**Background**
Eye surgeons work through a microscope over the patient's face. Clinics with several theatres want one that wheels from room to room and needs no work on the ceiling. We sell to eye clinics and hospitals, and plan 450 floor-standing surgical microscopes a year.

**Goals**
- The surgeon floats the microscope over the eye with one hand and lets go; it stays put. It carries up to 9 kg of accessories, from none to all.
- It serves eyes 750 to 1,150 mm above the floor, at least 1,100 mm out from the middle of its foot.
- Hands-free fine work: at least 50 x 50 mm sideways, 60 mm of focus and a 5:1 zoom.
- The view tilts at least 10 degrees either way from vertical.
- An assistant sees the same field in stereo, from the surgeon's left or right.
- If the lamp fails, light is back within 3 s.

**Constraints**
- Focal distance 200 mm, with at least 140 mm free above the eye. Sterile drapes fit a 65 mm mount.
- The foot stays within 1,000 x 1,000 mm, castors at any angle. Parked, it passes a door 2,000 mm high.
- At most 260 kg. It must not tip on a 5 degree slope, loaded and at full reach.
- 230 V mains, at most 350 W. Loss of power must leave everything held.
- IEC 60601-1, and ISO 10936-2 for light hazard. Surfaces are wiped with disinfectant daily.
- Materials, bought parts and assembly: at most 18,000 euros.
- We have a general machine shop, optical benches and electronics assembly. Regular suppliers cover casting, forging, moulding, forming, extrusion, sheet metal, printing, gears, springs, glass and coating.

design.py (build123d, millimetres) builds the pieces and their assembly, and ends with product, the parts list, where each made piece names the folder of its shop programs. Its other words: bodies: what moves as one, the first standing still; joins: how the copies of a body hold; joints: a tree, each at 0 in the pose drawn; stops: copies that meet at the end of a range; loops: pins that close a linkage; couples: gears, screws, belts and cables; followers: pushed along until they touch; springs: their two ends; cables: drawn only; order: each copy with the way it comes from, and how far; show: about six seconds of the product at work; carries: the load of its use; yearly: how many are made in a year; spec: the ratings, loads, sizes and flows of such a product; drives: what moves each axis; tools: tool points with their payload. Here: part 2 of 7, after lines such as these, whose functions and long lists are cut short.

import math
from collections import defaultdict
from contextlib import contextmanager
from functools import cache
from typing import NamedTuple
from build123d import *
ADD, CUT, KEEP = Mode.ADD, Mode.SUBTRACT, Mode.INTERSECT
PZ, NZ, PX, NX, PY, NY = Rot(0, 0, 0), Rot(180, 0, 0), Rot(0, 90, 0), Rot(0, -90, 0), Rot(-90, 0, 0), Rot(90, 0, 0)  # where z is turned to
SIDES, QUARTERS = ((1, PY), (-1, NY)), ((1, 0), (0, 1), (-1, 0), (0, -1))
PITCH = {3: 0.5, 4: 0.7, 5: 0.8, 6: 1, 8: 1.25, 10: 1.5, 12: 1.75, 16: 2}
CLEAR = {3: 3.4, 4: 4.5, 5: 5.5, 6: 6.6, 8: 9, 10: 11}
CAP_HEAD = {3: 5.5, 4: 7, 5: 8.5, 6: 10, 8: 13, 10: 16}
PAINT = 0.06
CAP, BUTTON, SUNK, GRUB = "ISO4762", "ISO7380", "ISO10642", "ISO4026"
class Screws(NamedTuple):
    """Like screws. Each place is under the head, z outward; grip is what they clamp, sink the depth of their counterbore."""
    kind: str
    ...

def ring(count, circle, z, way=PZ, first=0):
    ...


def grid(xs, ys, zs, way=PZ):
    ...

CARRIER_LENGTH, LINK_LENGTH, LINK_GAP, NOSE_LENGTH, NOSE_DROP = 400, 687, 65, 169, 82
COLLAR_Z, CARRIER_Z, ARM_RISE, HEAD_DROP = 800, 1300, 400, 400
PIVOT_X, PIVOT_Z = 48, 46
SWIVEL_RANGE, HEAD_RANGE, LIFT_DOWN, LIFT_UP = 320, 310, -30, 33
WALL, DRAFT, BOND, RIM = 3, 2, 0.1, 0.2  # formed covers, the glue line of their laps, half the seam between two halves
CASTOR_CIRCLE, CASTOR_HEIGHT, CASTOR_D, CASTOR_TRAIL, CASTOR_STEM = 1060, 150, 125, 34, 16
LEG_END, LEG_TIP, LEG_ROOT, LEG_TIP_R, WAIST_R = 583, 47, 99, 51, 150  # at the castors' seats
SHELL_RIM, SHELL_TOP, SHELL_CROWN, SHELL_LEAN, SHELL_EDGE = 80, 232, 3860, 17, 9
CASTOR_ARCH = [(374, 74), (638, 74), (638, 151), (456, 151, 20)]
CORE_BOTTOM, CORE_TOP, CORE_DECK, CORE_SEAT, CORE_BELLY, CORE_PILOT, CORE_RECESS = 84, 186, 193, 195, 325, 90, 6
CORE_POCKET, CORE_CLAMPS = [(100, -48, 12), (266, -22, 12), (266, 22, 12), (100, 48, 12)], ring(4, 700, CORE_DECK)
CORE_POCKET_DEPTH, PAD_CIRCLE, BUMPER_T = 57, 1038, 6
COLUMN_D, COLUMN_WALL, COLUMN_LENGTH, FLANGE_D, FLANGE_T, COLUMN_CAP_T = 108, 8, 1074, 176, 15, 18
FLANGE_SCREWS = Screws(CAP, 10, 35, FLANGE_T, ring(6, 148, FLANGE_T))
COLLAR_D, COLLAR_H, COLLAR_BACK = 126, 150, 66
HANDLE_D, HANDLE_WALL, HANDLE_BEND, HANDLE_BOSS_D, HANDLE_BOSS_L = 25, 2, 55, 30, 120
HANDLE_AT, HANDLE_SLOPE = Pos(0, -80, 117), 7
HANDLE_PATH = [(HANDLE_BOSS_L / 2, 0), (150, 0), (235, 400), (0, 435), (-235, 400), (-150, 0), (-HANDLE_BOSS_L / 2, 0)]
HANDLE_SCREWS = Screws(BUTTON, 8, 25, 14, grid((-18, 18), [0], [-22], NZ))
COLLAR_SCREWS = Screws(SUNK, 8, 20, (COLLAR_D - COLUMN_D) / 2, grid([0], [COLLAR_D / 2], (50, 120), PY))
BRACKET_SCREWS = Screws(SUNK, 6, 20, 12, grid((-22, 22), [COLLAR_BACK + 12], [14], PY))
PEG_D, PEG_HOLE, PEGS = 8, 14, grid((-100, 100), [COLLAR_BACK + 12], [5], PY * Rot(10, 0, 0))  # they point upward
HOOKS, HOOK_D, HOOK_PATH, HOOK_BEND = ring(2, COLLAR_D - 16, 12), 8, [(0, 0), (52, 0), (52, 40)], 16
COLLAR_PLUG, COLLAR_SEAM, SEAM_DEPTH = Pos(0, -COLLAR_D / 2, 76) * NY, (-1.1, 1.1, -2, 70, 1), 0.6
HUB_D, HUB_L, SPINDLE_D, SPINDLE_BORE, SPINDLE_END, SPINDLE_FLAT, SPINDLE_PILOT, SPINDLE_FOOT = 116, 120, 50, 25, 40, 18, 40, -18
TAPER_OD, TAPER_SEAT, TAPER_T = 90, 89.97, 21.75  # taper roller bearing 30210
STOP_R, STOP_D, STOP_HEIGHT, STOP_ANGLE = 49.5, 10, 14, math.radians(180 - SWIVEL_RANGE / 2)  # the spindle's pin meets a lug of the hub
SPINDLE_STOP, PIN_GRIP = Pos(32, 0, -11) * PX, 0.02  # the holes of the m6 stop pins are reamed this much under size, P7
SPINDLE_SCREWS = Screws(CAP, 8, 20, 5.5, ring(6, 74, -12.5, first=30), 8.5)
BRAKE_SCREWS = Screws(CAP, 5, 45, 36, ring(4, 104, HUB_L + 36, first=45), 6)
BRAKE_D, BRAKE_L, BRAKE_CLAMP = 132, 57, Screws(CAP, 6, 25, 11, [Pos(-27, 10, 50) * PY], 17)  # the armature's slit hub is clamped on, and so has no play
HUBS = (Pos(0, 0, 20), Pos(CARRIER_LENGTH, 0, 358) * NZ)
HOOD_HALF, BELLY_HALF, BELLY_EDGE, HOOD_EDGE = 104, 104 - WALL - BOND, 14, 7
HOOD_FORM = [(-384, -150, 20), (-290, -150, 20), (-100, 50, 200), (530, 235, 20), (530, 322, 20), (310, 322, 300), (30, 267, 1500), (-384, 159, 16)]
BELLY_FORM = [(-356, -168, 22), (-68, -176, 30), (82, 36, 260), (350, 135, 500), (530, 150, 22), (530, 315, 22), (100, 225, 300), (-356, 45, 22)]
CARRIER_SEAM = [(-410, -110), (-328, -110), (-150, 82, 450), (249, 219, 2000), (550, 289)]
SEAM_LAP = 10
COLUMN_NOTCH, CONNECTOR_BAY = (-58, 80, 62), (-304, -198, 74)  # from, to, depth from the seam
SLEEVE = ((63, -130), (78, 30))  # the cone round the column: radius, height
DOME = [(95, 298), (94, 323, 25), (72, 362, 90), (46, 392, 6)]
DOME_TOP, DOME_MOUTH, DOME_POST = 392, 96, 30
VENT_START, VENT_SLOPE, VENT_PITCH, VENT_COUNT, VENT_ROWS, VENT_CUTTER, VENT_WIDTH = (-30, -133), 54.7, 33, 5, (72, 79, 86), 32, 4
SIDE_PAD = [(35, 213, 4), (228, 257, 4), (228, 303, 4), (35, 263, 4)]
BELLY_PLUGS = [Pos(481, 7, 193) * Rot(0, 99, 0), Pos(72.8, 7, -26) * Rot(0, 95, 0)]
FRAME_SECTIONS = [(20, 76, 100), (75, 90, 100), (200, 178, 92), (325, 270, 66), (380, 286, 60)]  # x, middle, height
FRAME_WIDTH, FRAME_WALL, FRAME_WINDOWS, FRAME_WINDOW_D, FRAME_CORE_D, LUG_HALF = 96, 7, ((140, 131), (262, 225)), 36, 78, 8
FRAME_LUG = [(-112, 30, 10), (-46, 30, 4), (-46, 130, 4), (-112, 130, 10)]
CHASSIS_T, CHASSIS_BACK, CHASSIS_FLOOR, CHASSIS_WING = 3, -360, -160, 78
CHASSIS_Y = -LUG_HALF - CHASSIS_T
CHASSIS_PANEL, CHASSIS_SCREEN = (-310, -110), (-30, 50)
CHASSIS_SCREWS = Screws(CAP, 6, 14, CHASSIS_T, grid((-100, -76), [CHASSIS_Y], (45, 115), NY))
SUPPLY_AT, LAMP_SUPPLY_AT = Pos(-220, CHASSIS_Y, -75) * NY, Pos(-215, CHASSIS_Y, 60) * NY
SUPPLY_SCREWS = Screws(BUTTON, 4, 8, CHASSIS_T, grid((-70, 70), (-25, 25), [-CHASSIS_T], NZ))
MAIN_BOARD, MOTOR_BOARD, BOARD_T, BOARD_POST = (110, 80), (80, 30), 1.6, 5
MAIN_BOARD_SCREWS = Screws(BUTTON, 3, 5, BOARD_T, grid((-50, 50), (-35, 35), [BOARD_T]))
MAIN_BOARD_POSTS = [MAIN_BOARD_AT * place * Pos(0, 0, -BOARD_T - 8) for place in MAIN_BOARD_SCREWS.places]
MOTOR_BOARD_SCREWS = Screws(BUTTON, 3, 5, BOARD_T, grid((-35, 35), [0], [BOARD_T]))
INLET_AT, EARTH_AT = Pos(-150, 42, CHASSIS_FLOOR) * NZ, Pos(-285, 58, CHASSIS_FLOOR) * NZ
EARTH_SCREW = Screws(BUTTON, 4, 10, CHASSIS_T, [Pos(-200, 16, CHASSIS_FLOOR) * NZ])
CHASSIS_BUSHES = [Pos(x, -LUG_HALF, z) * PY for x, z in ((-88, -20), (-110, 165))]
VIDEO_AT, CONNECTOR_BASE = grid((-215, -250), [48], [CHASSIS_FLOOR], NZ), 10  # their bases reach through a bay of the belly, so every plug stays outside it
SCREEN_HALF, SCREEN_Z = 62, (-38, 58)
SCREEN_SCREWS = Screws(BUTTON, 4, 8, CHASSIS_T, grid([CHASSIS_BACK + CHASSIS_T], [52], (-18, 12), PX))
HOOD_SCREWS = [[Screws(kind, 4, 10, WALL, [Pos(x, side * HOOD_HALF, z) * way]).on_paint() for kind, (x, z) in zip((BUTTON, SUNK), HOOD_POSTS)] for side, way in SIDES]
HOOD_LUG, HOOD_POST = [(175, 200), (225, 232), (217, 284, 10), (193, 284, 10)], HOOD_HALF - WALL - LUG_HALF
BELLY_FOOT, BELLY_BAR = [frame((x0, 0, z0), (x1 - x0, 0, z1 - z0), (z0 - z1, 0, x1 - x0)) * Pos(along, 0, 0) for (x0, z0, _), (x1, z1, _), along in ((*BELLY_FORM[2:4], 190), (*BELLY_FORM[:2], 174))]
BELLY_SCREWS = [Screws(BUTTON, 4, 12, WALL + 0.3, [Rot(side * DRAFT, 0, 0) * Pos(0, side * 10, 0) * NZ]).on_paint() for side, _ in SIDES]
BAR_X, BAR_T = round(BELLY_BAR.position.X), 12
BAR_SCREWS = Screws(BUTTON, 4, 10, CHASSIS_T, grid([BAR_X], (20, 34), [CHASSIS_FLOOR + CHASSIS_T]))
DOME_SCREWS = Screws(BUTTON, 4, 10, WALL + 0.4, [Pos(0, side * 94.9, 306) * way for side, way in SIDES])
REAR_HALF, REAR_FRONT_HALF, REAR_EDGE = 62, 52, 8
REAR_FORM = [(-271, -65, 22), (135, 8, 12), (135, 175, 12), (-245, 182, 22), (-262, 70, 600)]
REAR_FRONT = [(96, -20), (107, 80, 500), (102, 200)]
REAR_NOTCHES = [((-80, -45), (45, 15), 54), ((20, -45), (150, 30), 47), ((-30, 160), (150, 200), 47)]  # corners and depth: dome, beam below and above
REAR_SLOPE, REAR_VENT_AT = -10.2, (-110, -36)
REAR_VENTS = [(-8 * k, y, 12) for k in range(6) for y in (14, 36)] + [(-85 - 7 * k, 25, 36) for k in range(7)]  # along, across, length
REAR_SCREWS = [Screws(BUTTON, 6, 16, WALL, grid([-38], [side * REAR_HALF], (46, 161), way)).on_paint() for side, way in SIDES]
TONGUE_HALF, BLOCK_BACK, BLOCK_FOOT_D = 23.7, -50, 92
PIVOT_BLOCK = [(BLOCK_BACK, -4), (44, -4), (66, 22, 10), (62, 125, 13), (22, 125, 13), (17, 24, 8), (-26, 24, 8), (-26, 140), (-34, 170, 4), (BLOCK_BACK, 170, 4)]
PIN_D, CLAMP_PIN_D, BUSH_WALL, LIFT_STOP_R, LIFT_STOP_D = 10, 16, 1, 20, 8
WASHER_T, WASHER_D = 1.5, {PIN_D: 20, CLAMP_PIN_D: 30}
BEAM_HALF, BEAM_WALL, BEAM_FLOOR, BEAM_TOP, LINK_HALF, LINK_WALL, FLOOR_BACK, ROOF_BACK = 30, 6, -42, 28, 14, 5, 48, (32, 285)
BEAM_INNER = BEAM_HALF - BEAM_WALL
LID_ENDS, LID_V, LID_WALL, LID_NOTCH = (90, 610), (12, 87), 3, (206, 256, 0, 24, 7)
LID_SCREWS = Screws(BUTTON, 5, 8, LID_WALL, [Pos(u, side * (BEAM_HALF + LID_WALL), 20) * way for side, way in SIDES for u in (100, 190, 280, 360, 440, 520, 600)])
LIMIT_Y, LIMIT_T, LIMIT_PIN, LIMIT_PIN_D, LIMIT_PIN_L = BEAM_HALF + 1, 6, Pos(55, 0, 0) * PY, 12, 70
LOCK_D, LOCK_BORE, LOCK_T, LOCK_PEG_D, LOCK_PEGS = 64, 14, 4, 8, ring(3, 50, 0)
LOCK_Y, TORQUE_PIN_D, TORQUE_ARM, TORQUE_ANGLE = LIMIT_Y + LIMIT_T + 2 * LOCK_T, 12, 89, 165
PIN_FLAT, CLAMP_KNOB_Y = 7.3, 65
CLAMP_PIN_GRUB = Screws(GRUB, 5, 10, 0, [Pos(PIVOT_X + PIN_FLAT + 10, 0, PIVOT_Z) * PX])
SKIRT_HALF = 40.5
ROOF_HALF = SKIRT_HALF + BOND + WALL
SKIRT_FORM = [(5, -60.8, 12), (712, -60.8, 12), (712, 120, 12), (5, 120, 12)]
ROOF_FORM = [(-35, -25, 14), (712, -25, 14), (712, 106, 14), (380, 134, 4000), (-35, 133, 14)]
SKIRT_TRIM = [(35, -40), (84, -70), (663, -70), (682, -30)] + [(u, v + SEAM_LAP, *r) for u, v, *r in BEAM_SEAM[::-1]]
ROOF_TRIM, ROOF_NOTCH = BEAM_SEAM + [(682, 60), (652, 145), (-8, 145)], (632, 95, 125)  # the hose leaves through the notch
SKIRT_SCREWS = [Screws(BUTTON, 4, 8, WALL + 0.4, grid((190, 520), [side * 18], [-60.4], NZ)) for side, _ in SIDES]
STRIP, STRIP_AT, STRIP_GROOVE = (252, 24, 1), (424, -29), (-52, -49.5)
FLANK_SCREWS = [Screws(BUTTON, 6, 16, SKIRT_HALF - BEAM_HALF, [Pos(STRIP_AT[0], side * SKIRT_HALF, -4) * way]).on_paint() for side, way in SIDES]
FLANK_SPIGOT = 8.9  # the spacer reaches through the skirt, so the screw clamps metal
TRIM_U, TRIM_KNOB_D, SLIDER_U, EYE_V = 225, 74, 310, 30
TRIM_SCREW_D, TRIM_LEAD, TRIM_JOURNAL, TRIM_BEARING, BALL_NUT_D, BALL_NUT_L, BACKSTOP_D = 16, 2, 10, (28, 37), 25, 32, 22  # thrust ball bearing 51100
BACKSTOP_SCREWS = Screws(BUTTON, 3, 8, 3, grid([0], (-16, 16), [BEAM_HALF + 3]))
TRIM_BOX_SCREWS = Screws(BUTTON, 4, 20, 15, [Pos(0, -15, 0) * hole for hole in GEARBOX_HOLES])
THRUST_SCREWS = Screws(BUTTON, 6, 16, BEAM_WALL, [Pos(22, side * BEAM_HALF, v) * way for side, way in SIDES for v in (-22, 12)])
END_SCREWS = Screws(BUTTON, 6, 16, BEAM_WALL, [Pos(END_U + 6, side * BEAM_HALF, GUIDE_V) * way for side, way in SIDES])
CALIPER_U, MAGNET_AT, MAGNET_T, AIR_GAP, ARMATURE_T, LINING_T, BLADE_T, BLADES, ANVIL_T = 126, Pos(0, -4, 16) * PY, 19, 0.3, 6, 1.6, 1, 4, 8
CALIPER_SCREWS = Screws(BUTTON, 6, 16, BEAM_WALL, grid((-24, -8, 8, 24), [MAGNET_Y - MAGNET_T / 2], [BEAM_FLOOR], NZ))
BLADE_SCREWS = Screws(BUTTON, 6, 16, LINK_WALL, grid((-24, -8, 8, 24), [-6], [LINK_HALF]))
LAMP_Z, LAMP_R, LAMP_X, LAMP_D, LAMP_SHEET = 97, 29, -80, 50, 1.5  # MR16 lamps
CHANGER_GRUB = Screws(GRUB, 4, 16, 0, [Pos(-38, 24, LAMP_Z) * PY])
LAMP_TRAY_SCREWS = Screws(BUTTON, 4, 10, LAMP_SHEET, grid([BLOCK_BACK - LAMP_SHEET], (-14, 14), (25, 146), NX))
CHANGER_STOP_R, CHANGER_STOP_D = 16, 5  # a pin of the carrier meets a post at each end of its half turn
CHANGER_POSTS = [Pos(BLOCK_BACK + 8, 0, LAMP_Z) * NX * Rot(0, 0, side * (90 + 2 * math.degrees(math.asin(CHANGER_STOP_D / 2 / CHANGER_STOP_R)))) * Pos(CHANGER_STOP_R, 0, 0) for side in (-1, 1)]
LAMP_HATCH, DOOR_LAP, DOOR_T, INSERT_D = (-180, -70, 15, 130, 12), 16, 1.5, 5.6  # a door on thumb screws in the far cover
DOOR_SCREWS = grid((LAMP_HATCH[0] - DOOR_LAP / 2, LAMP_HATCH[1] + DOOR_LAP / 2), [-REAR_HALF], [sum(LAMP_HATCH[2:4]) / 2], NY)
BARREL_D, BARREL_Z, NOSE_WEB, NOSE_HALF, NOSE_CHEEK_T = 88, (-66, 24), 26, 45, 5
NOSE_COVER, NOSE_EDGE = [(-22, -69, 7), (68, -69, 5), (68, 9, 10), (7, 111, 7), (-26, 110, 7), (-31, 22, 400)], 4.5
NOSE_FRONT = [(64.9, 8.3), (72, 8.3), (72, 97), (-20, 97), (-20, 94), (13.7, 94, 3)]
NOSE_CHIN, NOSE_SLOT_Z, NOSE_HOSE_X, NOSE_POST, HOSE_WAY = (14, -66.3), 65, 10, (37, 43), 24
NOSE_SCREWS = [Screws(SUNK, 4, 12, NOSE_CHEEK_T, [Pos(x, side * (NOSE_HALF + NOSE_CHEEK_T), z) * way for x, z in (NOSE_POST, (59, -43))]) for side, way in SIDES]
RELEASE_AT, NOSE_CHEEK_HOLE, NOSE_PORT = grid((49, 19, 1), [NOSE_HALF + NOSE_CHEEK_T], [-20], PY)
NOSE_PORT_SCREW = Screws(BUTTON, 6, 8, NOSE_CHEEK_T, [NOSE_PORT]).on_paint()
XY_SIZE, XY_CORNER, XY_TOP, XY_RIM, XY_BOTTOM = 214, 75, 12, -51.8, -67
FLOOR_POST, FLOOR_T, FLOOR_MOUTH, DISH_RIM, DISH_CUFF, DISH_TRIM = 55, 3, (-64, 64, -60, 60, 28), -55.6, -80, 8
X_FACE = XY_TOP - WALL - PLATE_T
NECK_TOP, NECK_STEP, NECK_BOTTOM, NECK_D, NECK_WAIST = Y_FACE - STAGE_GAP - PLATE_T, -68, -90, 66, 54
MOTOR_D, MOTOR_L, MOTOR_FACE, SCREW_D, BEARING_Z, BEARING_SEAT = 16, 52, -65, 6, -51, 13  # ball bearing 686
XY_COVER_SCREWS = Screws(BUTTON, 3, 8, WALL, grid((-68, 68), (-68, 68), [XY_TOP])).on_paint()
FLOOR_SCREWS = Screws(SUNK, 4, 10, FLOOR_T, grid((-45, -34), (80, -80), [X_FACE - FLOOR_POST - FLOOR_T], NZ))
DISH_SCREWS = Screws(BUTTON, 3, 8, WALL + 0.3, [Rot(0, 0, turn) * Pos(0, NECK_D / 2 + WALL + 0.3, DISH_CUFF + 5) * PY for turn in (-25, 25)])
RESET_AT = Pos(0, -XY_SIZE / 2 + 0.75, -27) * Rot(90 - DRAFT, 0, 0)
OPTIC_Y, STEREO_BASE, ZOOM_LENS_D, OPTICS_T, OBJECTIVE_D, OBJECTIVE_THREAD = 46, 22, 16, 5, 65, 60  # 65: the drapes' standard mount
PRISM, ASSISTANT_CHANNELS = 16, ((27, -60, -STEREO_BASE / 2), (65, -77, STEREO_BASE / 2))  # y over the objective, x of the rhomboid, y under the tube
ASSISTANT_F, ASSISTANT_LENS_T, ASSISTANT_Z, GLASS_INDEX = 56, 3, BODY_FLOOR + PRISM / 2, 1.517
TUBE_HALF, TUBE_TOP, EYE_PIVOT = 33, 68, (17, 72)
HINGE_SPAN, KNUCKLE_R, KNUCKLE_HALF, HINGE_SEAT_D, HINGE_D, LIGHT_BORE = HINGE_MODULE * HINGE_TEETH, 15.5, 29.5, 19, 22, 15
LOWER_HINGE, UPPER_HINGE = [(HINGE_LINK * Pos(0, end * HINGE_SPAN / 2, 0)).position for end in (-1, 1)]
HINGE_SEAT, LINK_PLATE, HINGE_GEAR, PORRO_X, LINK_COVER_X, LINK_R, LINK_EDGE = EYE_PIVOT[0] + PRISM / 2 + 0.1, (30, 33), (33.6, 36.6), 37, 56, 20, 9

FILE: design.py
BRIDGE_SIDE, BRIDGE_HALF, BRIDGE_EDGE = [(33, TUBE_TOP - 20, 9), (54, TUBE_TOP - 20, 9), (54, 115, 9), (19, 112, 17), (19, 88, 20)], 40, 6  # it is cut off at the carrier
BRIDGE_SCREWS = Screws(CAP, 3, 40, 35, grid([0], (42, 49.5), [TUBE_TOP + 35]), 12)
TUBE_KNOBS = [Pos(TUBE_HALF, -8, 34) * PX, Pos(-TUBE_HALF, -8, 34) * NX]  # they close the ports of the image inverter, which only a fundus viewer needs and which is left out
BRIDGE_KNOBS = [Pos(BRIDGE_HALF, 34, 95) * PX, Pos(-BRIDGE_HALF, 34, 95) * NX]
EYE_ARM, EYE_ANGLE, EYE_SWING, EYE_STOP_R, PIVOT_D, PIVOT_THREAD = 32, 29.5, 10.2, 18, 20, 18  # eye spacing 55 to 75
EYES = [Pos(side * EYE_PIVOT[0], EYE_PIVOT[1], TUBE_TOP) * Rot(0, 0, -side * EYE_ANGLE) for side in (1, -1)]
# Each knob of the bridge turns a screw M6, whose nut swings that eye by a pin in the tail of its plate. A cross pin in a groove keeps the screw in
SPACING_Y, SPACING_Z = tuple(BRIDGE_KNOBS[0].position)[1:]
SPACING_ARM, SPACING_NUT, SPACING_POCKET, SPACING_TIP, SPACING_GROOVE, BRIDGE_FOOT = EYE_PIVOT[1] - SPACING_Y, (8, 10), 32.5, -35, -4, 5
SPACING_TRAVEL = SPACING_ARM * math.tan(math.radians(EYE_SWING))
SPACING_KEEPERS = grid((-BRIDGE_HALF - SPACING_GROOVE, BRIDGE_HALF + SPACING_GROOVE), [SPACING_Y + 2], [SPACING_Z], PY)
PRISM_ROWS = [(3, 15.5, 20.5), (9, 16, 23), (17, 16, 24.5), (27, 16, 23.5), (33, 15, 22.3), (36, 13, 21.5)]  # z, and the radii round the pivot and round the eyepiece
PRISM_SCREWS = Screws(SUNK, 3, 8, 3, grid((-16, 16), [EYE_ARM], [0], NZ))
RHOMBOID, PRISM_ROOF, EYEPIECE_D, EYEPIECE_Z = 18, 32, 30, 49  # 30: the standard eyepiece socket
EYEPIECE_AT = Pos(0, EYE_ARM, EYEPIECE_Z)
EYEPIECE_GRUB = Screws(GRUB, 3, 6, 0, [EYEPIECE_AT * Pos(0, 20.98, -6) * PY])
# From the middle of the tube lens to that of the eye lens, the way in air is the sum of their focal lengths
TUBE_F, EYE_F, TUBE_LENS_T, EYE_LENS_T = 170, 20, 4, 16
IN_GLASS = (TUBE_LENS_T + EYE_LENS_T) / 2 + 3 * PRISM + HINGE_SPAN + RHOMBOID + EYE_ARM
IN_AIR = 2 * PORRO_X - STEREO_BASE / 2 - EYE_PIVOT[0] - 1.5 * PRISM + TUBE_TOP - UPPER_HINGE.Z + EYEPIECE_Z - RHOMBOID
EYE_LENS_Z = round(TUBE_F + EYE_F - IN_GLASS / GLASS_INDEX - IN_AIR, 1)
IMAGE_Z = round(EYE_LENS_Z + EYE_LENS_T / 2 / GLASS_INDEX - EYE_F, 1)
DIOPTRE_THREAD, DIOPTRE_PITCH, DIOPTRE_TRAVEL, DIOPTRE_BORE, BARREL_L = 24, 2, (-3.2, 2), 34, 15  # -8 to +5 dioptres
DIOPTRE_PIN = Pos(0, 16, 12) * PY


# ---- Features
def corners(points, inset=0.0, closed=True):
    """Lines and tangent arcs through an outline's corners, moved inward by inset."""
    spots, stops = [Vector(p[0], p[1]) for p in points], []
    for k, here in enumerate(spots):
        if not closed and k in (0, len(spots) - 1):
            stops.append((here,))
            continue
        a, b = (here - spots[k - 1]).normalized(), (spots[(k + 1) % len(spots)] - here).normalized()
        turn = math.atan2(a.cross(b).Z, a.dot(b))
        inward = Vector(-a.Y - b.Y, a.X + b.X).normalized()
        here += inward * (inset / math.cos(turn / 2))
        if len(points[k]) == 2:
            stops.append((here,))
            continue
        radius = max(points[k][2] - math.copysign(1, turn) * inset, 0.5)
        reach, sag = radius * math.tan(abs(turn) / 2), math.copysign(radius / math.cos(turn / 2) - radius, turn)
        stops.append((here - a * reach, here + inward * sag, here + b * reach))
    edges = []
    for k, stop in enumerate(stops):
        if len(stop) == 3:
            edges.append(Edge.make_three_point_arc(*stop))
        if (closed or k < len(stops) - 1) and (stops[(k + 1) % len(stops)][0] - stop[-1]).length > 1e-6:
            edges.append(Edge.make_line(stop[-1], stops[(k + 1) % len(stops)][0]))
    return Wire(edges)


def plane(axis, at):
    return {"x": Plane.YZ.offset(at), "y": Plane.XZ.offset(-at), "z": Plane.XY.offset(at)}[axis]


def sketch(axis, at, points, inset=0.0):
    with BuildSketch(plane(axis, at)) as drawn:
        add(Face(corners(points, inset)))
    return drawn.sketch


def oblong(u0, u1, v0, v1, radius=0):
    return [(u, v, radius) if radius else (u, v) for u, v in ((u0, v0), (u1, v0), (u1, v1), (u0, v1))]


def teardrop(near, far, span):
    """The outline round two circles of these radii, span apart along v."""
    spread = math.sqrt((span + far - near) / (span - far + near))
    return [(-near / spread, -near, near), (near / spread, -near, near), (far * spread, span + far, far), (-far * spread, span + far, far)]


def prism(axis, points, start, end, mode=ADD, inset=0.0):
    extrude(sketch(axis, start, points, inset), end - start, dir=tuple(float(axis == a) for a in "xyz"), mode=mode)


def taper(axis, points, *levels, mode=ADD):
    """A drafted prism; each level is a place along the axis and the inset there."""
    loft([sketch(axis, at, points, inset).face() for at, inset in levels], ruled=True, mode=mode)


def pillow(points, start, end, edge, wall=0):
    """A side outline from x = start to end, with both its edges rounded; with wall, the room inside it."""
    with BuildPart() as shape:
        prism("x", points, start + wall, end - wall, inset=wall)
        fillet(edges_at(shape, "x", start + wall) + edges_at(shape, "x", end - wall), edge - wall)
    return shape.part


def block(x0, x1, y0, y1, z0, z1, radius=0, mode=ADD):
    prism("z", oblong(x0, x1, y0, y1, radius), z0, z1, mode)


def boss(d, start, end, *places, mode=ADD):
    with Locations(*[place * Pos(0, 0, (start + end) / 2) for place in places or [PZ]]):
        Cylinder(d / 2, end - start, mode=mode)


def bore(d, start, end, *places):
    boss(d, start, end, *places, mode=CUT)


def spin(points, mode=ADD, inset=0.0):
    revolve(sketch("y", 0, points, inset), Axis.Z, mode=mode)


def stepped(start, *steps, edge=0.5, mode=ADD):
    """A turned shaft from start; each step is a diameter and where it ends. Outside corners are chamfered by edge."""
    points, z = [(0, start)], start
    for k, (d, end) in enumerate(steps):
        before, after = steps[k - 1][0] if k else 0, steps[k + 1][0] if k + 1 < len(steps) else 0
        points += [(d / 2 - edge, z), (d / 2, z + edge)] if edge and d - before > 2 * edge else [(d / 2, z)]
        points += [(d / 2, end - edge), (d / 2 - edge, end)] if edge and d - after > 2 * edge else [(d / 2, end)]
        z = end
    spin(points + [(0, z)], mode)


def lead_in(d, size, *places):
    """A chamfer at the mouth of a bore; z of each place points out of it."""
    with Locations(*places):
        Cone(d / 2, d / 2 + size, size, align=(Align.CENTER, Align.CENTER, Align.MAX), mode=CUT)


def clearance(*sets):
    for screws in sets:
        bore(CLEAR[screws.d], -screws.grip - 0.5, 0.5, *screws.places)
        if screws.sink:
            bore(CAP_HEAD[screws.d] + 1, 0, screws.sink, *screws.places)
        if screws.kind == SUNK:
            with Locations(*screws.places):
                Cone(0, 1.12 * screws.d, 1.12 * screws.d, align=(Align.CENTER, Align.CENTER, Align.MAX), mode=CUT)


def tapped(*sets, deeper=0):
    for screws in sets:
        if screws.kind == GRUB:
            bore(screws.d, -screws.length - 1 - deeper, 2, *screws.places)
        else:
            bore(screws.d, -screws.length - 4 * PITCH[screws.d] - deeper, 0.5 - screws.grip, *screws.places)


def posts(screws, length):
    """The studs of the standoffs under these screws."""
    return screws._replace(kind=CAP, length=5, grip=0, places=[p * Pos(0, 0, -screws.grip - length) for p in screws.places])


def edges_at(part, axis, value):
    return [e for e in part.edges() if all(abs(tuple(e @ t)["xyz".index(axis)] - value) < 1e-3 for t in (0, 0.4, 1))]


def creases(part, axis):
    """The edges between the drafted walls of a shell and the faces that close it."""
    steep = lambda face: abs(abs(face.normal_at().dot(axis)) - math.sin(math.radians(DRAFT))) < 0.004
    walls = {e for f in part.faces() if steep(f) for e in f.edges()}
    return [e for f in part.faces() if not steep(f) and f.normal_at().dot(axis) > -0.9 for e in f.edges() if e in walls]


def tub(form, half, edge, wall=0, plan=None, rim=0):
    """The solid shape of a formed half cover, from its rim to its side at y = half; with wall, the room inside it."""
    slope = math.tan(math.radians(DRAFT))
    top = half + 5 if plan else half - wall
    with BuildPart() as shape:
        taper("y", form, (rim, wall + rim * slope), (top, wall + top * slope))
        if plan:
            add(plan(wall), mode=KEEP)
        fillet(creases(shape.part, Vector(0, 1, 0)), edge - wall)
    return shape.part


def mirrored(part, about=Plane.XZ):
    with BuildPart() as other:
        add(part)
        mirror(about=about, mode=Mode.REPLACE)
    return other.part


def sleeve(inner, outer, length):
    with BuildPart() as piece:
        boss(outer, 0, length)
        if inner:
            bore(inner, 0, length)
    return piece.part


# ---- Covers
def star(end=LEG_END, radius=LEG_TIP_R):
    half = LEG_ROOT + (LEG_TIP - LEG_ROOT) * (end - LEG_ROOT) / (LEG_END - LEG_ROOT)
    leg = [(end, -half, radius), (end, half, radius), (LEG_ROOT, LEG_ROOT, WAIST_R)]
    return [(u * c - v * s, u * s + v * c, r) for c, s in QUARTERS for u, v, r in leg]


def base_form(wall=0, rim=0):
    lean = math.radians(SHELL_LEAN)
    with BuildPart() as shape:
        taper("z", star(), *[(z, (z - CASTOR_HEIGHT) * math.tan(lean) + wall / math.cos(lean)) for z in (SHELL_RIM + rim, SHELL_TOP + 5)])
        with Locations(Pos(0, 0, SHELL_TOP - SHELL_CROWN) * PX):
            Sphere(SHELL_CROWN - wall, mode=KEEP)
        fillet(shape.faces().filter_by(GeomType.SPHERE).edges(), SHELL_EDGE - wall)
    return shape.part


def make_base_shell():
    with BuildPart() as shell:
        add(base_form())
        add(base_form(WALL, -1), mode=CUT)
        for axis in "xy":
            for side in (1, -1):
                prism(axis, [(side * u, *rest) for u, *rest in CASTOR_ARCH], -130, 130, CUT)
        bore(COLUMN_D + 2, CORE_SEAT, SHELL_TOP + 1)
    return shell.part


def hood_plan(wall):
    with BuildPart() as plan:
        prism("z", [(-450, -30), (CARRIER_LENGTH + HOOD_HALF + 1, -30), (CARRIER_LENGTH + HOOD_HALF - 3, HOOD_HALF, HOOD_HALF - 2), (-450, HOOD_HALF)], -200, 340, inset=wall)
    return plan.part


def belly_plan(wall):
    """Flat sides that run into a nose, which narrows downward."""
    sections = []
    for z, radius in ((-200, 21), (340, 107)):
        half, r, x = BELLY_HALF - wall, radius - wall, CARRIER_LENGTH - 3
        with BuildSketch(Plane.XY.offset(z)) as section:
            with BuildLine():
                Polyline((x + r, -3), (x + r, -30), (-450, -30), (-450, half), (150, half))
                Bezier((150, half), (270, half), (320, r - 3), (x, r - 3))
                RadiusArc((x, r - 3), (x + r, -3), r)
            make_face()
        sections.append(section.sketch.face())
    with BuildPart() as plan:
        loft(sections, ruled=True)
    return plan.part


def hood_form(wall=0, rim=RIM):
    return tub(HOOD_FORM, HOOD_HALF, HOOD_EDGE, wall, hood_plan, rim)


def belly_form(wall=0, rim=RIM):
    (r0, z0), (r1, z1) = SLEEVE
    with BuildPart() as cone:
        with Locations(Pos(0, -2, z0 - 12 + wall) * Rot(0, 0, -90)):
            Cone(r0 - 1 - wall, r1 - wall, z1 - z0 + 12 - wall, align=(Align.CENTER, Align.CENTER, Align.MIN))
        block(-100, 100, rim, 100, -200, 100, mode=KEEP)
    with BuildPart() as shape:
        add(tub(BELLY_FORM, BELLY_HALF, BELLY_EDGE, wall, belly_plan, rim))
        add(cone.part)
    return shape.part


def vents():
    return [Pos(VENT_START[0], y, VENT_START[1]) * Rot(0, -VENT_SLOPE, 0) * Pos(k * VENT_PITCH, 0, 0) * PY for k in range(VENT_COUNT) for y in VENT_ROWS]


def belly_trim():
    return [(550, -220), *[(u, v + SEAM_LAP, *r) for u, v, *r in CARRIER_SEAM[:1:-1]], (-336, -96, 12), (-410, -96), (-410, -220)]


@cache
def belly():
    with BuildPart() as shell:
        add(belly_form())
        add(belly_form(WALL, -1), mode=CUT)
        prism("y", belly_trim(), -5, 120, KEEP)
        block(*COLUMN_NOTCH[:2], -1, COLUMN_NOTCH[2], -190, SLEEVE[0][1], mode=CUT)
        bore(VENT_CUTTER, -VENT_WIDTH / 2, VENT_WIDTH / 2, *vents())
        clearance(BELLY_SCREWS[0].at(BELLY_FOOT, BELLY_BAR))
    return shell.part


def make_near_belly():
    with BuildPart() as shell:
        add(belly())
        bore(8, -8, 3, *BELLY_PLUGS)
        bore(56, 0, 20, INLET_AT * Pos(8, 0, 0))  # room for a finger on the switch beside the plug
        block(*CONNECTOR_BAY[:2], -1, CONNECTOR_BAY[2], CHASSIS_FLOOR - 20, CHASSIS_FLOOR, mode=CUT)  # the chassis' floor closes it
    return shell.part


def make_far_belly():
    return mirrored(belly())


def hood_trim():
    return CARRIER_SEAM + [(550, 350), (-410, 350)]


@cache
def make_near_hood():
    with BuildPart() as shell:
        add(hood_form())
        add(hood_form(WALL, -1), mode=CUT)
        prism("y", hood_trim(), -5, 120, KEEP)
        bore(2 * DOME[0][0] + 1, 310, 330, Pos(CARRIER_LENGTH, 0, 0) * Rot(0, 0, -90))
        block(-400, -370, -1, SCREEN_HALF + 1, SCREEN_Z[0] - 1, SCREEN_Z[1] + 1, mode=CUT)
        clearance(*HOOD_SCREWS[0])
    return shell.part


def make_far_hood():
    return mirrored(make_near_hood())


def dome_form(wall=0, rim=0):
    with BuildPart() as shape:
        spin([(-wall, DOME[0][1] + rim - wall), (DOME[0][0] - (rim - wall) / 30, DOME[0][1] + rim - wall), *DOME[1:], (-wall, DOME_TOP)], inset=wall)
    return shape.part


def make_dome():
    with BuildPart() as dome:
        add(dome_form())
        add(dome_form(WALL, -1), mode=CUT)
        bore(DOME_MOUTH, 370, 400)
        clearance(DOME_SCREWS)
    return dome.part


def make_side_pad():
    with BuildPart() as pad:
        prism("y", SIDE_PAD, -2, 2)
    return pad.part


def rear_plan(wall):
    with BuildPart() as plan:
        prism("z", [(-300, -40), (160, -40), (160, REAR_FRONT_HALF - 5), (5, REAR_HALF, 500), (-300, REAR_HALF)], -100, 220, inset=wall)
    return plan.part


def rear_form(wall=0, rim=RIM):
    return tub(REAR_FORM, REAR_HALF, REAR_EDGE, wall, rear_plan, rim)


def rear_vent_plane():
    return Plane(Pos(REAR_VENT_AT[0], 0, REAR_VENT_AT[1]) * Rot(0, REAR_SLOPE, 0))


@cache
def rear_cover():
    with BuildPart() as shell:
        add(rear_form())
        add(rear_form(WALL, -1), mode=CUT)
        prism("y", REAR_FRONT + [(170, 200), (170, -20)], -5, 70, CUT)
        for (x0, z0), (x1, z1), depth in REAR_NOTCHES:
            block(x0, x1, -1, depth, z0, z1, mode=CUT)
        with BuildSketch(rear_vent_plane()):
            for along, across, length in REAR_VENTS:
                with Locations((along, across)):
                    SlotCenterToCenter(length, VENT_WIDTH, rotation=90)
        extrude(amount=8, both=True, mode=CUT)
        clearance(REAR_SCREWS[0])
    return shell.part


def make_near_lamp_cover():
    with BuildPart() as shell:
        add(rear_cover())
        bore(22, 40, 70, Pos(PIVOT_X, 0, PIVOT_Z) * PY)
    return shell.part


def make_far_lamp_cover():
    with BuildPart() as shell:
        add(mirrored(rear_cover()))
        prism("y", oblong(*LAMP_HATCH), -REAR_HALF - 1, WALL + 1 - REAR_HALF, CUT)
        bore(INSERT_D, -WALL - 1, 1, *DOOR_SCREWS)
    return shell.part


def make_lamp_door():
    with BuildPart() as door:
        prism("y", oblong(*LAMP_HATCH[:4]), -REAR_HALF - DOOR_T, -REAR_HALF, inset=-DOOR_LAP)
        fillet(door.edges().filter_by(Axis.Y), LAMP_HATCH[4])
        bore(CLEAR[4], 0, DOOR_T, *DOOR_SCREWS)
    return door.part


def skirt_form(wall=0, rim=RIM):
    return tub(SKIRT_FORM, SKIRT_HALF, 6, wall, rim=rim)


def roof_form(wall=0, rim=RIM):
    return tub(ROOF_FORM, ROOF_HALF, 10, wall, rim=rim)


@cache
def skirt():
    with BuildPart() as shell:
        add(skirt_form())
        add(skirt_form(WALL, -1), mode=CUT)
        prism("y", SKIRT_TRIM, -5, 50, KEEP)
        prism("y", oblong(STRIP_AT[0] - STRIP[0] / 2, STRIP_AT[0] + STRIP[0] / 2, *STRIP_GROOVE, 1.2), SKIRT_HALF - 0.8, SKIRT_HALF, CUT)
        clearance(SKIRT_SCREWS[0])
        bore(FLANK_SPIGOT + 0.1, -WALL - 1, 0, *FLANK_SCREWS[0].places)
    return shell.part


def make_near_arm_skirt():
    with BuildPart() as shell:
        add(skirt())
        bore(12, 30, 50, Pos(TRIM_U, 0, 0) * PY)
    return shell.part


def make_far_arm_skirt():
    return mirrored(skirt())


@cache
def make_near_arm_roof():
    with BuildPart() as shell:
        add(roof_form())
        add(roof_form(WALL, -1), mode=CUT)
        prism("y", ROOF_TRIM, -5, 50, KEEP)
        block(ROOF_NOTCH[0], LINK_LENGTH, 0, HOSE_WAY / 2, *ROOF_NOTCH[1:], mode=CUT)
    return shell.part


def make_far_arm_roof():
    return mirrored(make_near_arm_roof())


def make_dark_strip():
    with BuildPart() as strip:
        block(-STRIP[0] / 2, STRIP[0] / 2, -STRIP[1] / 2, STRIP[1] / 2, 0, STRIP[2], 2)
    return strip.part


@cache
def nose_cover():
    half = NOSE_HALF + NOSE_CHEEK_T
    with BuildPart() as room:
        block(-40, 72, 0, NOSE_HALF, -80, 120)
        prism("y", NOSE_FRONT, 0, NOSE_HALF, CUT)
        block(NOSE_CHIN[0], 64, 0, NOSE_HALF, -80, NOSE_CHIN[1], mode=CUT)
        block(-40, 72, SKIRT_HALF - 1, NOSE_HALF, NOSE_SLOT_Z, 120)
        block(40, 72, 0, NOSE_WEB + 0.3, 0, BARREL_Z[1] + 0.3)
        block(-60, NOSE_HOSE_X, -HOSE_WAY / 2, HOSE_WAY / 2, NOSE_SLOT_Z, 120, 11)
    with BuildPart() as cover:
        prism("y", NOSE_COVER, RIM, half)
        fillet(edges_at(cover, "y", half), NOSE_EDGE)
        add(room.part, mode=CUT)
        clearance(NOSE_SCREWS[0])
    return cover.part


def make_near_nose_cover():
    with BuildPart() as cover:
        add(nose_cover())
        bore(12.4, -6, 1, RELEASE_AT)
        bore(4, -6, 1, NOSE_CHEEK_HOLE)
        clearance(NOSE_PORT_SCREW)
    return cover.part


def make_far_nose_cover():
    return mirrored(nose_cover())


def xy_plan():
    return oblong(-XY_SIZE / 2, XY_SIZE / 2, -XY_SIZE / 2, XY_SIZE / 2, XY_CORNER)


def xy_cover_form(wall=0, rim=0):
    with BuildPart() as shape:
        taper("z", xy_plan(), *[(z, wall + (z - XY_RIM) * math.tan(math.radians(DRAFT))) for z in (XY_RIM + rim, XY_TOP - wall)])
        fillet(edges_at(shape, "z", XY_TOP - wall), 14 - wall)
    return shape.part


def make_xy_cover():
    with BuildPart() as cover:
        add(xy_cover_form())
        add(xy_cover_form(WALL, -1), mode=CUT)
        bore(BARREL_D, 0, XY_TOP)
        bore(7.2, -5, 2, RESET_AT)
        clearance(XY_COVER_SCREWS)
    return cover.part


def xy_dish_form(wall=0, rim=0):
    end = DISH_CUFF - DISH_TRIM + wall
    cuff = lambda z: NECK_D / 2 + WALL - wall + (z - DISH_CUFF) * math.tan(math.radians(DRAFT))
    with BuildPart() as shape:
        taper("z", xy_plan(), *[(z, 2 + 1.72 * wall + 1.4 * (DISH_RIM - z)) for z in (XY_BOTTOM + wall, DISH_RIM - rim)])
        fillet(edges_at(shape, "z", XY_BOTTOM + wall), 24 - wall)
        spin([(0, end), *[(cuff(z), z) for z in (end, DISH_RIM - 2)], (0, DISH_RIM - 2)])
    return shape.part


def make_xy_dish():
    with BuildPart() as dish:
        add(xy_dish_form())
        add(xy_dish_form(WALL, -1), mode=CUT)
        bore(XY_SIZE, DISH_CUFF - DISH_TRIM, DISH_CUFF)
        block(-XY_SIZE, XY_SIZE, -XY_SIZE, RIM, DISH_CUFF, 0, mode=CUT)
        clearance(DISH_SCREWS)
    return dish.part


def make_xy_floor():
    with BuildPart() as floor:
        prism("z", xy_plan(), X_FACE - FLOOR_POST - FLOOR_T, X_FACE - FLOOR_POST, inset=1)
        block(*FLOOR_MOUTH[:4], XY_BOTTOM, 0, FLOOR_MOUTH[4], CUT)
        clearance(FLOOR_SCREWS)
    return floor.part


# ---- Base, column and handle
def base_core_casting(stock=0):
    with BuildPart() as core:
        taper("z", star(), (CASTOR_HEIGHT, 8), (CORE_TOP, 26))
        taper("z", star(CORE_BELLY, 45), (CORE_BOTTOM, 17), (CASTOR_HEIGHT, 14))
        taper("z", star(CORE_BELLY + 125, 48), (CORE_TOP, 28), (CORE_DECK, 31))
        spin([(0, CORE_TOP), (99, CORE_TOP), (96 - stock / 3, CORE_SEAT + stock), (0, CORE_SEAT + stock)])
        for c, s in QUARTERS:
            taper("z", [(u * c - v * s, u * s + v * c, r) for u, v, r in CORE_POCKET], (CORE_BOTTOM, -2), (CORE_BOTTOM + CORE_POCKET_DEPTH, 0), mode=CUT)
        for places, d in (([Pos(0, 0, CORE_BOTTOM)], 112), (ring(4, 228, CORE_BOTTOM, first=45), 52)):
            with Locations(*places):
                Cone(d / 2 + 2, d / 2, CASTOR_HEIGHT - 0.5 - CORE_BOTTOM, align=(Align.CENTER, Align.CENTER, Align.MIN), mode=CUT)
    return core.part


def make_base_core():
    with BuildPart() as core:
        add(base_core_casting())
        bore(CORE_PILOT, CORE_SEAT - CORE_RECESS, CORE_SEAT)
        tapped(FLANGE_SCREWS.at(Pos(0, 0, CORE_SEAT)))
        bore(CLEAR[6], -50, 0, *CORE_CLAMPS)
        bore(CASTOR_STEM, 0, 40, *ring(4, CASTOR_CIRCLE, CASTOR_HEIGHT))
    return core.part


def make_bumper():
    with BuildPart() as bumper:
        prism("z", [(-62, -63, 6), (56, -LEG_TIP - 2.5, LEG_TIP_R + 3), (56, LEG_TIP + 2.5, LEG_TIP_R + 3), (-62, 63, 6)], -BUMPER_T, 0)
        bore(54, -BUMPER_T, 0)
    return bumper.part


def make_column_flange():
    with BuildPart() as flange:
        stepped(-5, (CORE_PILOT - 0.2, 0), (FLANGE_D, FLANGE_T), (COLUMN_D - 2 * COLUMN_WALL - 0.6, FLANGE_T + 6), edge=1)
        clearance(FLANGE_SCREWS)
    return flange.part


def make_column():
    with BuildPart() as tube:
        boss(COLUMN_D, 0, COLUMN_LENGTH)
        bore(COLUMN_D - 2 * COLUMN_WALL, 0, COLUMN_LENGTH)
        tapped(COLLAR_SCREWS.at(Pos(0, 0, COLLAR_Z - CORE_SEAT - FLANGE_T)))
    return tube.part


def make_column_cap():
    with BuildPart() as cap:
        stepped(-COLUMN_CAP_T - 10, (COLUMN_D - 2 * COLUMN_WALL - 0.6, -COLUMN_CAP_T), (COLUMN_D, 0), edge=1)
        bore(SPINDLE_BORE, -30, 0)
        bore(SPINDLE_PILOT, -5, 0)
        tapped(SPINDLE_SCREWS.at(Pos(0, 0, -SPINDLE_FOOT)), deeper=10)
    return cap.part


def handle_collar_casting():
    with BuildPart() as collar:
        boss(COLLAR_D, 0, COLLAR_H)
        chamfer(edges_at(collar, "z", COLLAR_H), 6)
        block(-32, 32, 40, COLLAR_BACK, 0, 28, 3)
        block(-30, 30, -93, -50, 95, 109, 5)
        bore(COLUMN_D + 0.8, 0, COLLAR_H)
    return collar.part


def make_handle_collar():
    with BuildPart() as collar:
        add(handle_collar_casting())
        clearance(HANDLE_SCREWS.at(HANDLE_AT), COLLAR_SCREWS)
        tapped(BRACKET_SCREWS, deeper=8)
        bore(HOOK_D, -3, 10, *[hook * PX for hook in HOOKS])
        bore(8, -12, 1, COLLAR_PLUG)
        prism("y", oblong(*COLLAR_SEAM), -COLLAR_D / 2, SEAM_DEPTH - COLLAR_D / 2, CUT)
    return collar.part


def bent(points, radius, outer, inner=0):
    path = corners([points[0], *[(*p, radius) for p in points[1:-1]], points[-1]], closed=False)
    with BuildPart() as bar:
        with BuildSketch(Plane(path @ 0, z_dir=path % 0)):
            Circle(outer / 2)
            if inner:
                Circle(inner / 2, mode=CUT)
        sweep(path=path)
    return bar.part


def make_handle_loop():
    return bent(HANDLE_PATH, HANDLE_BEND, HANDLE_D, HANDLE_D - 2 * HANDLE_WALL)


def make_handle_boss():
    with BuildPart() as piece:
        stepped(-HANDLE_BOSS_L / 2, (HANDLE_BOSS_D, HANDLE_BOSS_L / 2), edge=1)
        block(8, 20, -15, 15, -32, 32, mode=CUT)
        tapped(HANDLE_SCREWS.at(NX))
    return piece.part


def make_cable_hook():
    return bent(HOOK_PATH, HOOK_BEND, HOOK_D)


def make_panel_bracket():
    with BuildPart() as bracket:
        prism("y", oblong(-125, 125, -23, 28, 5), COLLAR_BACK, COLLAR_BACK + 12)
        clearance(BRACKET_SCREWS)
        bore(PEG_D, -14, 2, *PEGS)
    return bracket.part


# ---- Carrier arm
def make_swivel_spindle():
    with BuildPart() as spindle:
        stepped(SPINDLE_FOOT - 4, (SPINDLE_PILOT - 0.06, SPINDLE_FOOT), (96, -4), (58, 0), (SPINDLE_D + 0.02, HUB_L - 6), (SPINDLE_D - 2.6, HUB_L - 2), (SPINDLE_D, HUB_L + 13), (SPINDLE_END - 0.02, HUB_L + BRAKE_L))
        bore(SPINDLE_BORE, -30, HUB_L + BRAKE_L)
        block(SPINDLE_FLAT, 30, -20, 20, HUB_L + 15, HUB_L + BRAKE_L, mode=CUT)
        clearance(SPINDLE_SCREWS)
        bore(STOP_D - PIN_GRIP, -2, 20, SPINDLE_STOP)
    return spindle.part

def frame_beam(wall=0):
    sections = []
    for x, z, height in FRAME_SECTIONS:
        w, h = FRAME_WIDTH / 2 - wall, height / 2 - 1.2 * wall
        sections.append(sketch("x", x, [(0, z - h), (w, z - h + 3, 22 - wall), (w, z + h - 3, 22 - wall), (0, z + h), (-w, z + h - 3, 22 - wall), (-w, z - h + 3, 22 - wall)]).face())
    with BuildPart() as beam:
        loft(sections, ruled=True)
    return beam.part


def dome_posts():
    return posts(DOME_SCREWS.at(Pos(CARRIER_LENGTH, 0, 0)), DOME_POST)


def hood_posts():
    return [posts(screws[1], HOOD_POST) for screws in HOOD_SCREWS]


def keel(left, right, bottom, top):
    """Seen along the carrier: a foot that sits in the shallow vee of the two bellies."""
    slope = math.tan(math.radians(DRAFT))
    return [(left, bottom - left * slope), (0, bottom), (right, bottom + right * slope), (right, top), (left, top)]


def drafted(start, end):
    """Seen along the carrier: the ends of a hub as cast, which lean away from the parting."""
    return [(0, start), (60, start + 1.5), (60, end - 1.5), (0, end), (-60, end - 1.5), (-60, start + 1.5)]


def stop_lug(stock=0):
    near, far = [(r * math.sin(STOP_ANGLE) - STOP_D / 2) / math.cos(STOP_ANGLE) + stock for r in (STOP_R, HUB_D / 2)]
    with BuildPart() as lug:
        prism("z", [(-HUB_D / 2, -far), (0.8 * stock - STOP_R, -near), (stock - STOP_R, 0), (0.8 * stock - STOP_R, near), (-HUB_D / 2, far)], -STOP_HEIGHT, 0)
        boss(HUB_D, -STOP_HEIGHT, 0, mode=KEEP)
        if stock:
            prism("x", drafted(-STOP_HEIGHT, HUB_L), -HUB_D, HUB_D, KEEP)
    return lug.part


def carrier_frame_outside(stock=0):
    with BuildPart() as hub:
        boss(HUB_D, -stock, HUB_L + stock)
        if stock:
            prism("x", drafted(-stock, HUB_L + stock), -HUB_D, HUB_D, KEEP)
        add(stop_lug(stock))
    with BuildPart() as foot:
        taper("y", oblong(-7, 7, WALL + 0.1, 73), *[(y, abs(y) * math.tan(math.radians(DRAFT))) for y in (-17, 0, 17)])
    with BuildPart() as casting:
        add(frame_beam())
        add([place * hub.part for place in HUBS])
        for lug in (FRAME_LUG, HOOD_LUG):
            taper("y", lug, (-LUG_HALF, 0.3), (0, 0), (LUG_HALF, 0.3))
        add(BELLY_FOOT * foot.part)
        with Locations(*dome_posts().at(PZ, Pos(-CARRIER_LENGTH, 0, -226)).places):
            Cone(7, 6, 8, align=(Align.CENTER, Align.CENTER, Align.MAX))
    return casting.part


def carrier_frame_room(reach=FRAME_WIDTH):
    with BuildPart() as room:
        add(frame_beam(FRAME_WALL))
        block(72, 328, -60, 60, 0, 350, mode=KEEP)
        boss(FRAME_WINDOW_D, -reach, reach, *[Pos(x, 0, z) * PY for x, z in FRAME_WINDOWS])
    return room.part


def make_carrier_frame():
    with BuildPart() as casting:
        add(carrier_frame_outside())
        add(carrier_frame_room(), mode=CUT)
        bore(FRAME_CORE_D, 0, HUB_L, *HUBS)
        bore(TAPER_SEAT, 0, TAPER_T, *HUBS)
        bore(TAPER_SEAT, HUB_L - TAPER_T, HUB_L, *HUBS)
        lead_in(TAPER_SEAT, 1, *[hub * end for hub in HUBS for end in (NZ, Pos(0, 0, HUB_L))])
        tapped(BRAKE_SCREWS.at(*HUBS), dome_posts(), *hood_posts(), *[screws.at(BELLY_FOOT) for screws in BELLY_SCREWS])
        tapped(CHASSIS_SCREWS, deeper=4)
    return casting.part


def flange(axis, corner, along, out, length, thickness, span):
    """A flange bent at a right angle. corner is the outside corner; the sheet runs from it the way along, the flange the way out."""
    t, spot = thickness, lambda a, b, *r: (corner[0] + a * along[0] + b * out[0], corner[1] + a * along[1] + b * out[1], *r)
    prism(axis, [spot(3 * t, 0), spot(0, 0, 2 * t), spot(0, length), spot(t, length), spot(t, t, t), spot(3 * t, t)], *span)


def make_chassis():
    back, floor = CHASSIS_BACK + 3 * CHASSIS_T, CHASSIS_FLOOR + 3 * CHASSIS_T
    with BuildPart() as chassis:
        prism("y", [(back + 14, floor, 5), (-68, floor, 5), (-68, 218, 8), (back, 145, 8), (back, -70, 20)], CHASSIS_Y, -LUG_HALF)
        flange("x", (CHASSIS_Y, CHASSIS_FLOOR), (0, 1), (1, 0), CHASSIS_WING - CHASSIS_Y, CHASSIS_T, CHASSIS_PANEL)
        flange("z", (CHASSIS_BACK, CHASSIS_Y), (1, 0), (0, 1), CHASSIS_WING - CHASSIS_Y - 12, CHASSIS_T, CHASSIS_SCREEN)
        clearance(CHASSIS_SCREWS, SUPPLY_SCREWS.at(SUPPLY_AT, LAMP_SUPPLY_AT), SCREEN_SCREWS, EARTH_SCREW, BAR_SCREWS)
        bore(4.2, 0, CHASSIS_T, *MAIN_BOARD_POSTS)
        bore(CLEAR[4], -2 * HOOD_HALF, 0, *HOOD_SCREWS[0][0].places)
        bore(24, -CHASSIS_T, 0, *CHASSIS_BUSHES)
        bore(CLEAR[6], -CHASSIS_T, 0, EARTH_AT)
        bore(10, -CHASSIS_T, 0, *VIDEO_AT)
        with Locations(INLET_AT):
            Box(47.5, 27.5, 10, mode=CUT)  # cut-out of the IEC 60320 C14 inlet module
    return chassis.part


def make_belly_bar():
    with BuildPart() as bar:
        prism("x", keel(-17, 40, BELLY_BAR.position.Z + WALL + 0.2, CHASSIS_FLOOR), BAR_X - BAR_T / 2, BAR_X + BAR_T / 2)
        tapped(BAR_SCREWS, *[screws.at(BELLY_BAR) for screws in BELLY_SCREWS])
    return bar.part


def board(size, screws):
    with BuildPart() as laminate:
        block(-size[0] / 2, size[0] / 2, -size[1] / 2, size[1] / 2, 0, BOARD_T)
        bore(3.2, -BOARD_T, 0, *screws.places)
    return laminate.part


def make_main_board():
    return board(MAIN_BOARD, MAIN_BOARD_SCREWS)


def make_motor_board():
    return board(MOTOR_BOARD, MOTOR_BOARD_SCREWS)


# ---- Suspension arm
def pivot_block_casting(stock=0):
    with BuildPart() as casting:
        prism("y", PIVOT_BLOCK, -TONGUE_HALF, TONGUE_HALF)
        boss(BLOCK_FOOT_D, -24 - stock, -3)
        boss(14, -REAR_HALF, -WALL - PAINT, *REAR_SCREWS[0].places, *REAR_SCREWS[1].places)
    return casting.part


def torque_pin():
    return Pos(PIVOT_X, 0, PIVOT_Z) * Rot(0, -TORQUE_ANGLE, 0) * Pos(TORQUE_ARM, 0, 0) * PY


def pivot_bore(d, place):
    """A pin's hole through a tongue, with the spot faces of its thrust washers."""
    bore(d, -BEAM_HALF, BEAM_HALF, place * PY)
    bore(WASHER_D[d] + 0.5, BEAM_INNER - WASHER_T, BEAM_HALF, place * PY, place * NY)


def make_pivot_block():
    with BuildPart() as casting:
        add(pivot_block_casting())
        bore(SPINDLE_PILOT, -24, -19)
        bore(25, -24, 30)
        tapped(SPINDLE_SCREWS.at(Pos(0, 0, -24 + SPINDLE_FOOT) * NZ), deeper=2)
        pivot_bore(CLAMP_PIN_D, Pos(PIVOT_X, 0, PIVOT_Z))
        pivot_bore(PIN_D, Pos(PIVOT_X, 0, PIVOT_Z + LINK_GAP))
        bore(LIFT_STOP_D - PIN_GRIP, -30, 30, Pos(PIVOT_X - LIFT_STOP_R, 0, PIVOT_Z) * PY)
        bore(MOTOR_D, BLOCK_BACK, -20, *grid([0], [0], (LAMP_Z, LAMP_Z + LAMP_R), PX))
        bore(TORQUE_PIN_D - PIN_GRIP, -30, 30, torque_pin())
        bore(CHANGER_STOP_D - PIN_GRIP, -0.8, 10, *CHANGER_POSTS)
        tapped(*REAR_SCREWS, CLAMP_PIN_GRUB, LAMP_TRAY_SCREWS, CHANGER_GRUB, CHANGER_GRUB.at(Pos(0, 0, LAMP_R)))
    return casting.part


def lift_slot(half):
    """The slot that runs over the stop pin of the pivot block."""
    with BuildSketch(plane("y", half)) as slot:
        with BuildLine(mode=Mode.PRIVATE):
            arc = CenterArc((0, 0), LIFT_STOP_R, 180 - LIFT_UP + 0.6, LIFT_UP - LIFT_DOWN - 1.2)
        SlotArc(arc, LIFT_STOP_D + 0.4)
    extrude(slot.sketch, 2 * half, dir=(0, -1, 0), mode=CUT)


def make_main_beam():
    with BuildPart() as beam:
        r, inner = BEAM_TOP - 0.1, BEAM_INNER
        prism("y", [(-BEAM_TOP, -22, r - 3), (FLOOR_BACK - 8, BEAM_FLOOR), (LINK_LENGTH - FLOOR_BACK + 8, BEAM_FLOOR), (LINK_LENGTH + BEAM_TOP, -22, r - 3), (LINK_LENGTH + BEAM_TOP, BEAM_TOP, r), (-BEAM_TOP, BEAM_TOP, r)], -BEAM_HALF, BEAM_HALF)
        block(-40, LINK_LENGTH + 40, -inner, inner, BEAM_FLOOR + BEAM_WALL, 40, mode=CUT)
        block(-40, FLOOR_BACK, -inner, inner, -50, 40, 7, CUT)
        block(LINK_LENGTH - FLOOR_BACK, LINK_LENGTH + 40, -inner, inner, -50, 40, 7, CUT)
        for u, d in ((0, CLAMP_PIN_D), (LINK_LENGTH, PIN_D)):
            bore(d + 2 * BUSH_WALL, -40, 40, Pos(u, 0, 0) * PY)
        bore(BACKSTOP_D, 0, 40, Pos(TRIM_U, 0, 0) * PY)
        bore(LIMIT_PIN_D - PIN_GRIP, -40, 40, LIMIT_PIN)
        lift_slot(BEAM_HALF)
        clearance(*[screws.at(Pos(TRIM_U, 0, 0)) for screws in (THRUST_SCREWS, END_SCREWS, TRIM_BOX_SCREWS)], CALIPER_SCREWS.at(Pos(CALIPER_U, 0, 0)))
        tapped(*[posts(screws, 15) for screws in SKIRT_SCREWS], *FLANK_SCREWS, LID_SCREWS, BACKSTOP_SCREWS.at(Pos(TRIM_U, 0, 0) * PY))
    return beam.part


def make_beam_lid():
    low, top = LID_V
    with BuildPart() as lid:
        block(*LID_ENDS, -BEAM_HALF - LID_WALL, BEAM_HALF + LID_WALL, low, top)
        block(*LID_ENDS, -BEAM_HALF, BEAM_HALF, low, top - LID_WALL, mode=CUT)
        prism("y", oblong(*LID_NOTCH), -40, 40, CUT)
        clearance(LID_SCREWS)
    return lid.part


def make_parallel_link():
    with BuildPart() as link:
        inner = BEAM_INNER
        prism("y", oblong(-LINK_HALF, LINK_LENGTH + LINK_HALF, -LINK_HALF, LINK_HALF, LINK_HALF - 1), -inner - LINK_WALL, inner + LINK_WALL)
        block(-40, LINK_LENGTH + 40, -inner, inner, -20, LINK_HALF - LINK_WALL, mode=CUT)
        block(-40, ROOF_BACK[0], -inner, inner, -20, 20, 7, CUT)
        block(LINK_LENGTH - ROOF_BACK[1], LINK_LENGTH + 40, -inner, inner, -20, 20, 7, CUT)
        bore(PIN_D + 2 * BUSH_WALL, -40, 40, *grid((0, LINK_LENGTH), [0], [0], PY))
        clearance(BLADE_SCREWS.at(Pos(CALIPER_U, 0, 0)))
    return link.part


def make_pivot_pin():
    with BuildPart() as pin:
        stepped(-BEAM_HALF - 2.3, (14, -BEAM_HALF - 0.3), (PIN_D - 0.03, BEAM_HALF + 0.3), (9.6, BEAM_HALF + 1.4), (PIN_D - 0.03, BEAM_HALF + 3.5))  # groove to DIN 471
    return pin.part


def make_clamp_pin():
    with BuildPart() as pin:
        stepped(-BEAM_HALF - 3.3, (22, -BEAM_HALF - 0.3), (CLAMP_PIN_D - 0.03, LIMIT_Y), (LOCK_BORE - 0.02, CLAMP_KNOB_Y - 3), (6, CLAMP_KNOB_Y), (8, CLAMP_KNOB_Y + 13))
        block(PIN_FLAT, PIN_D, -PIN_D, PIN_D, -5, 5, mode=CUT)
    return pin.part
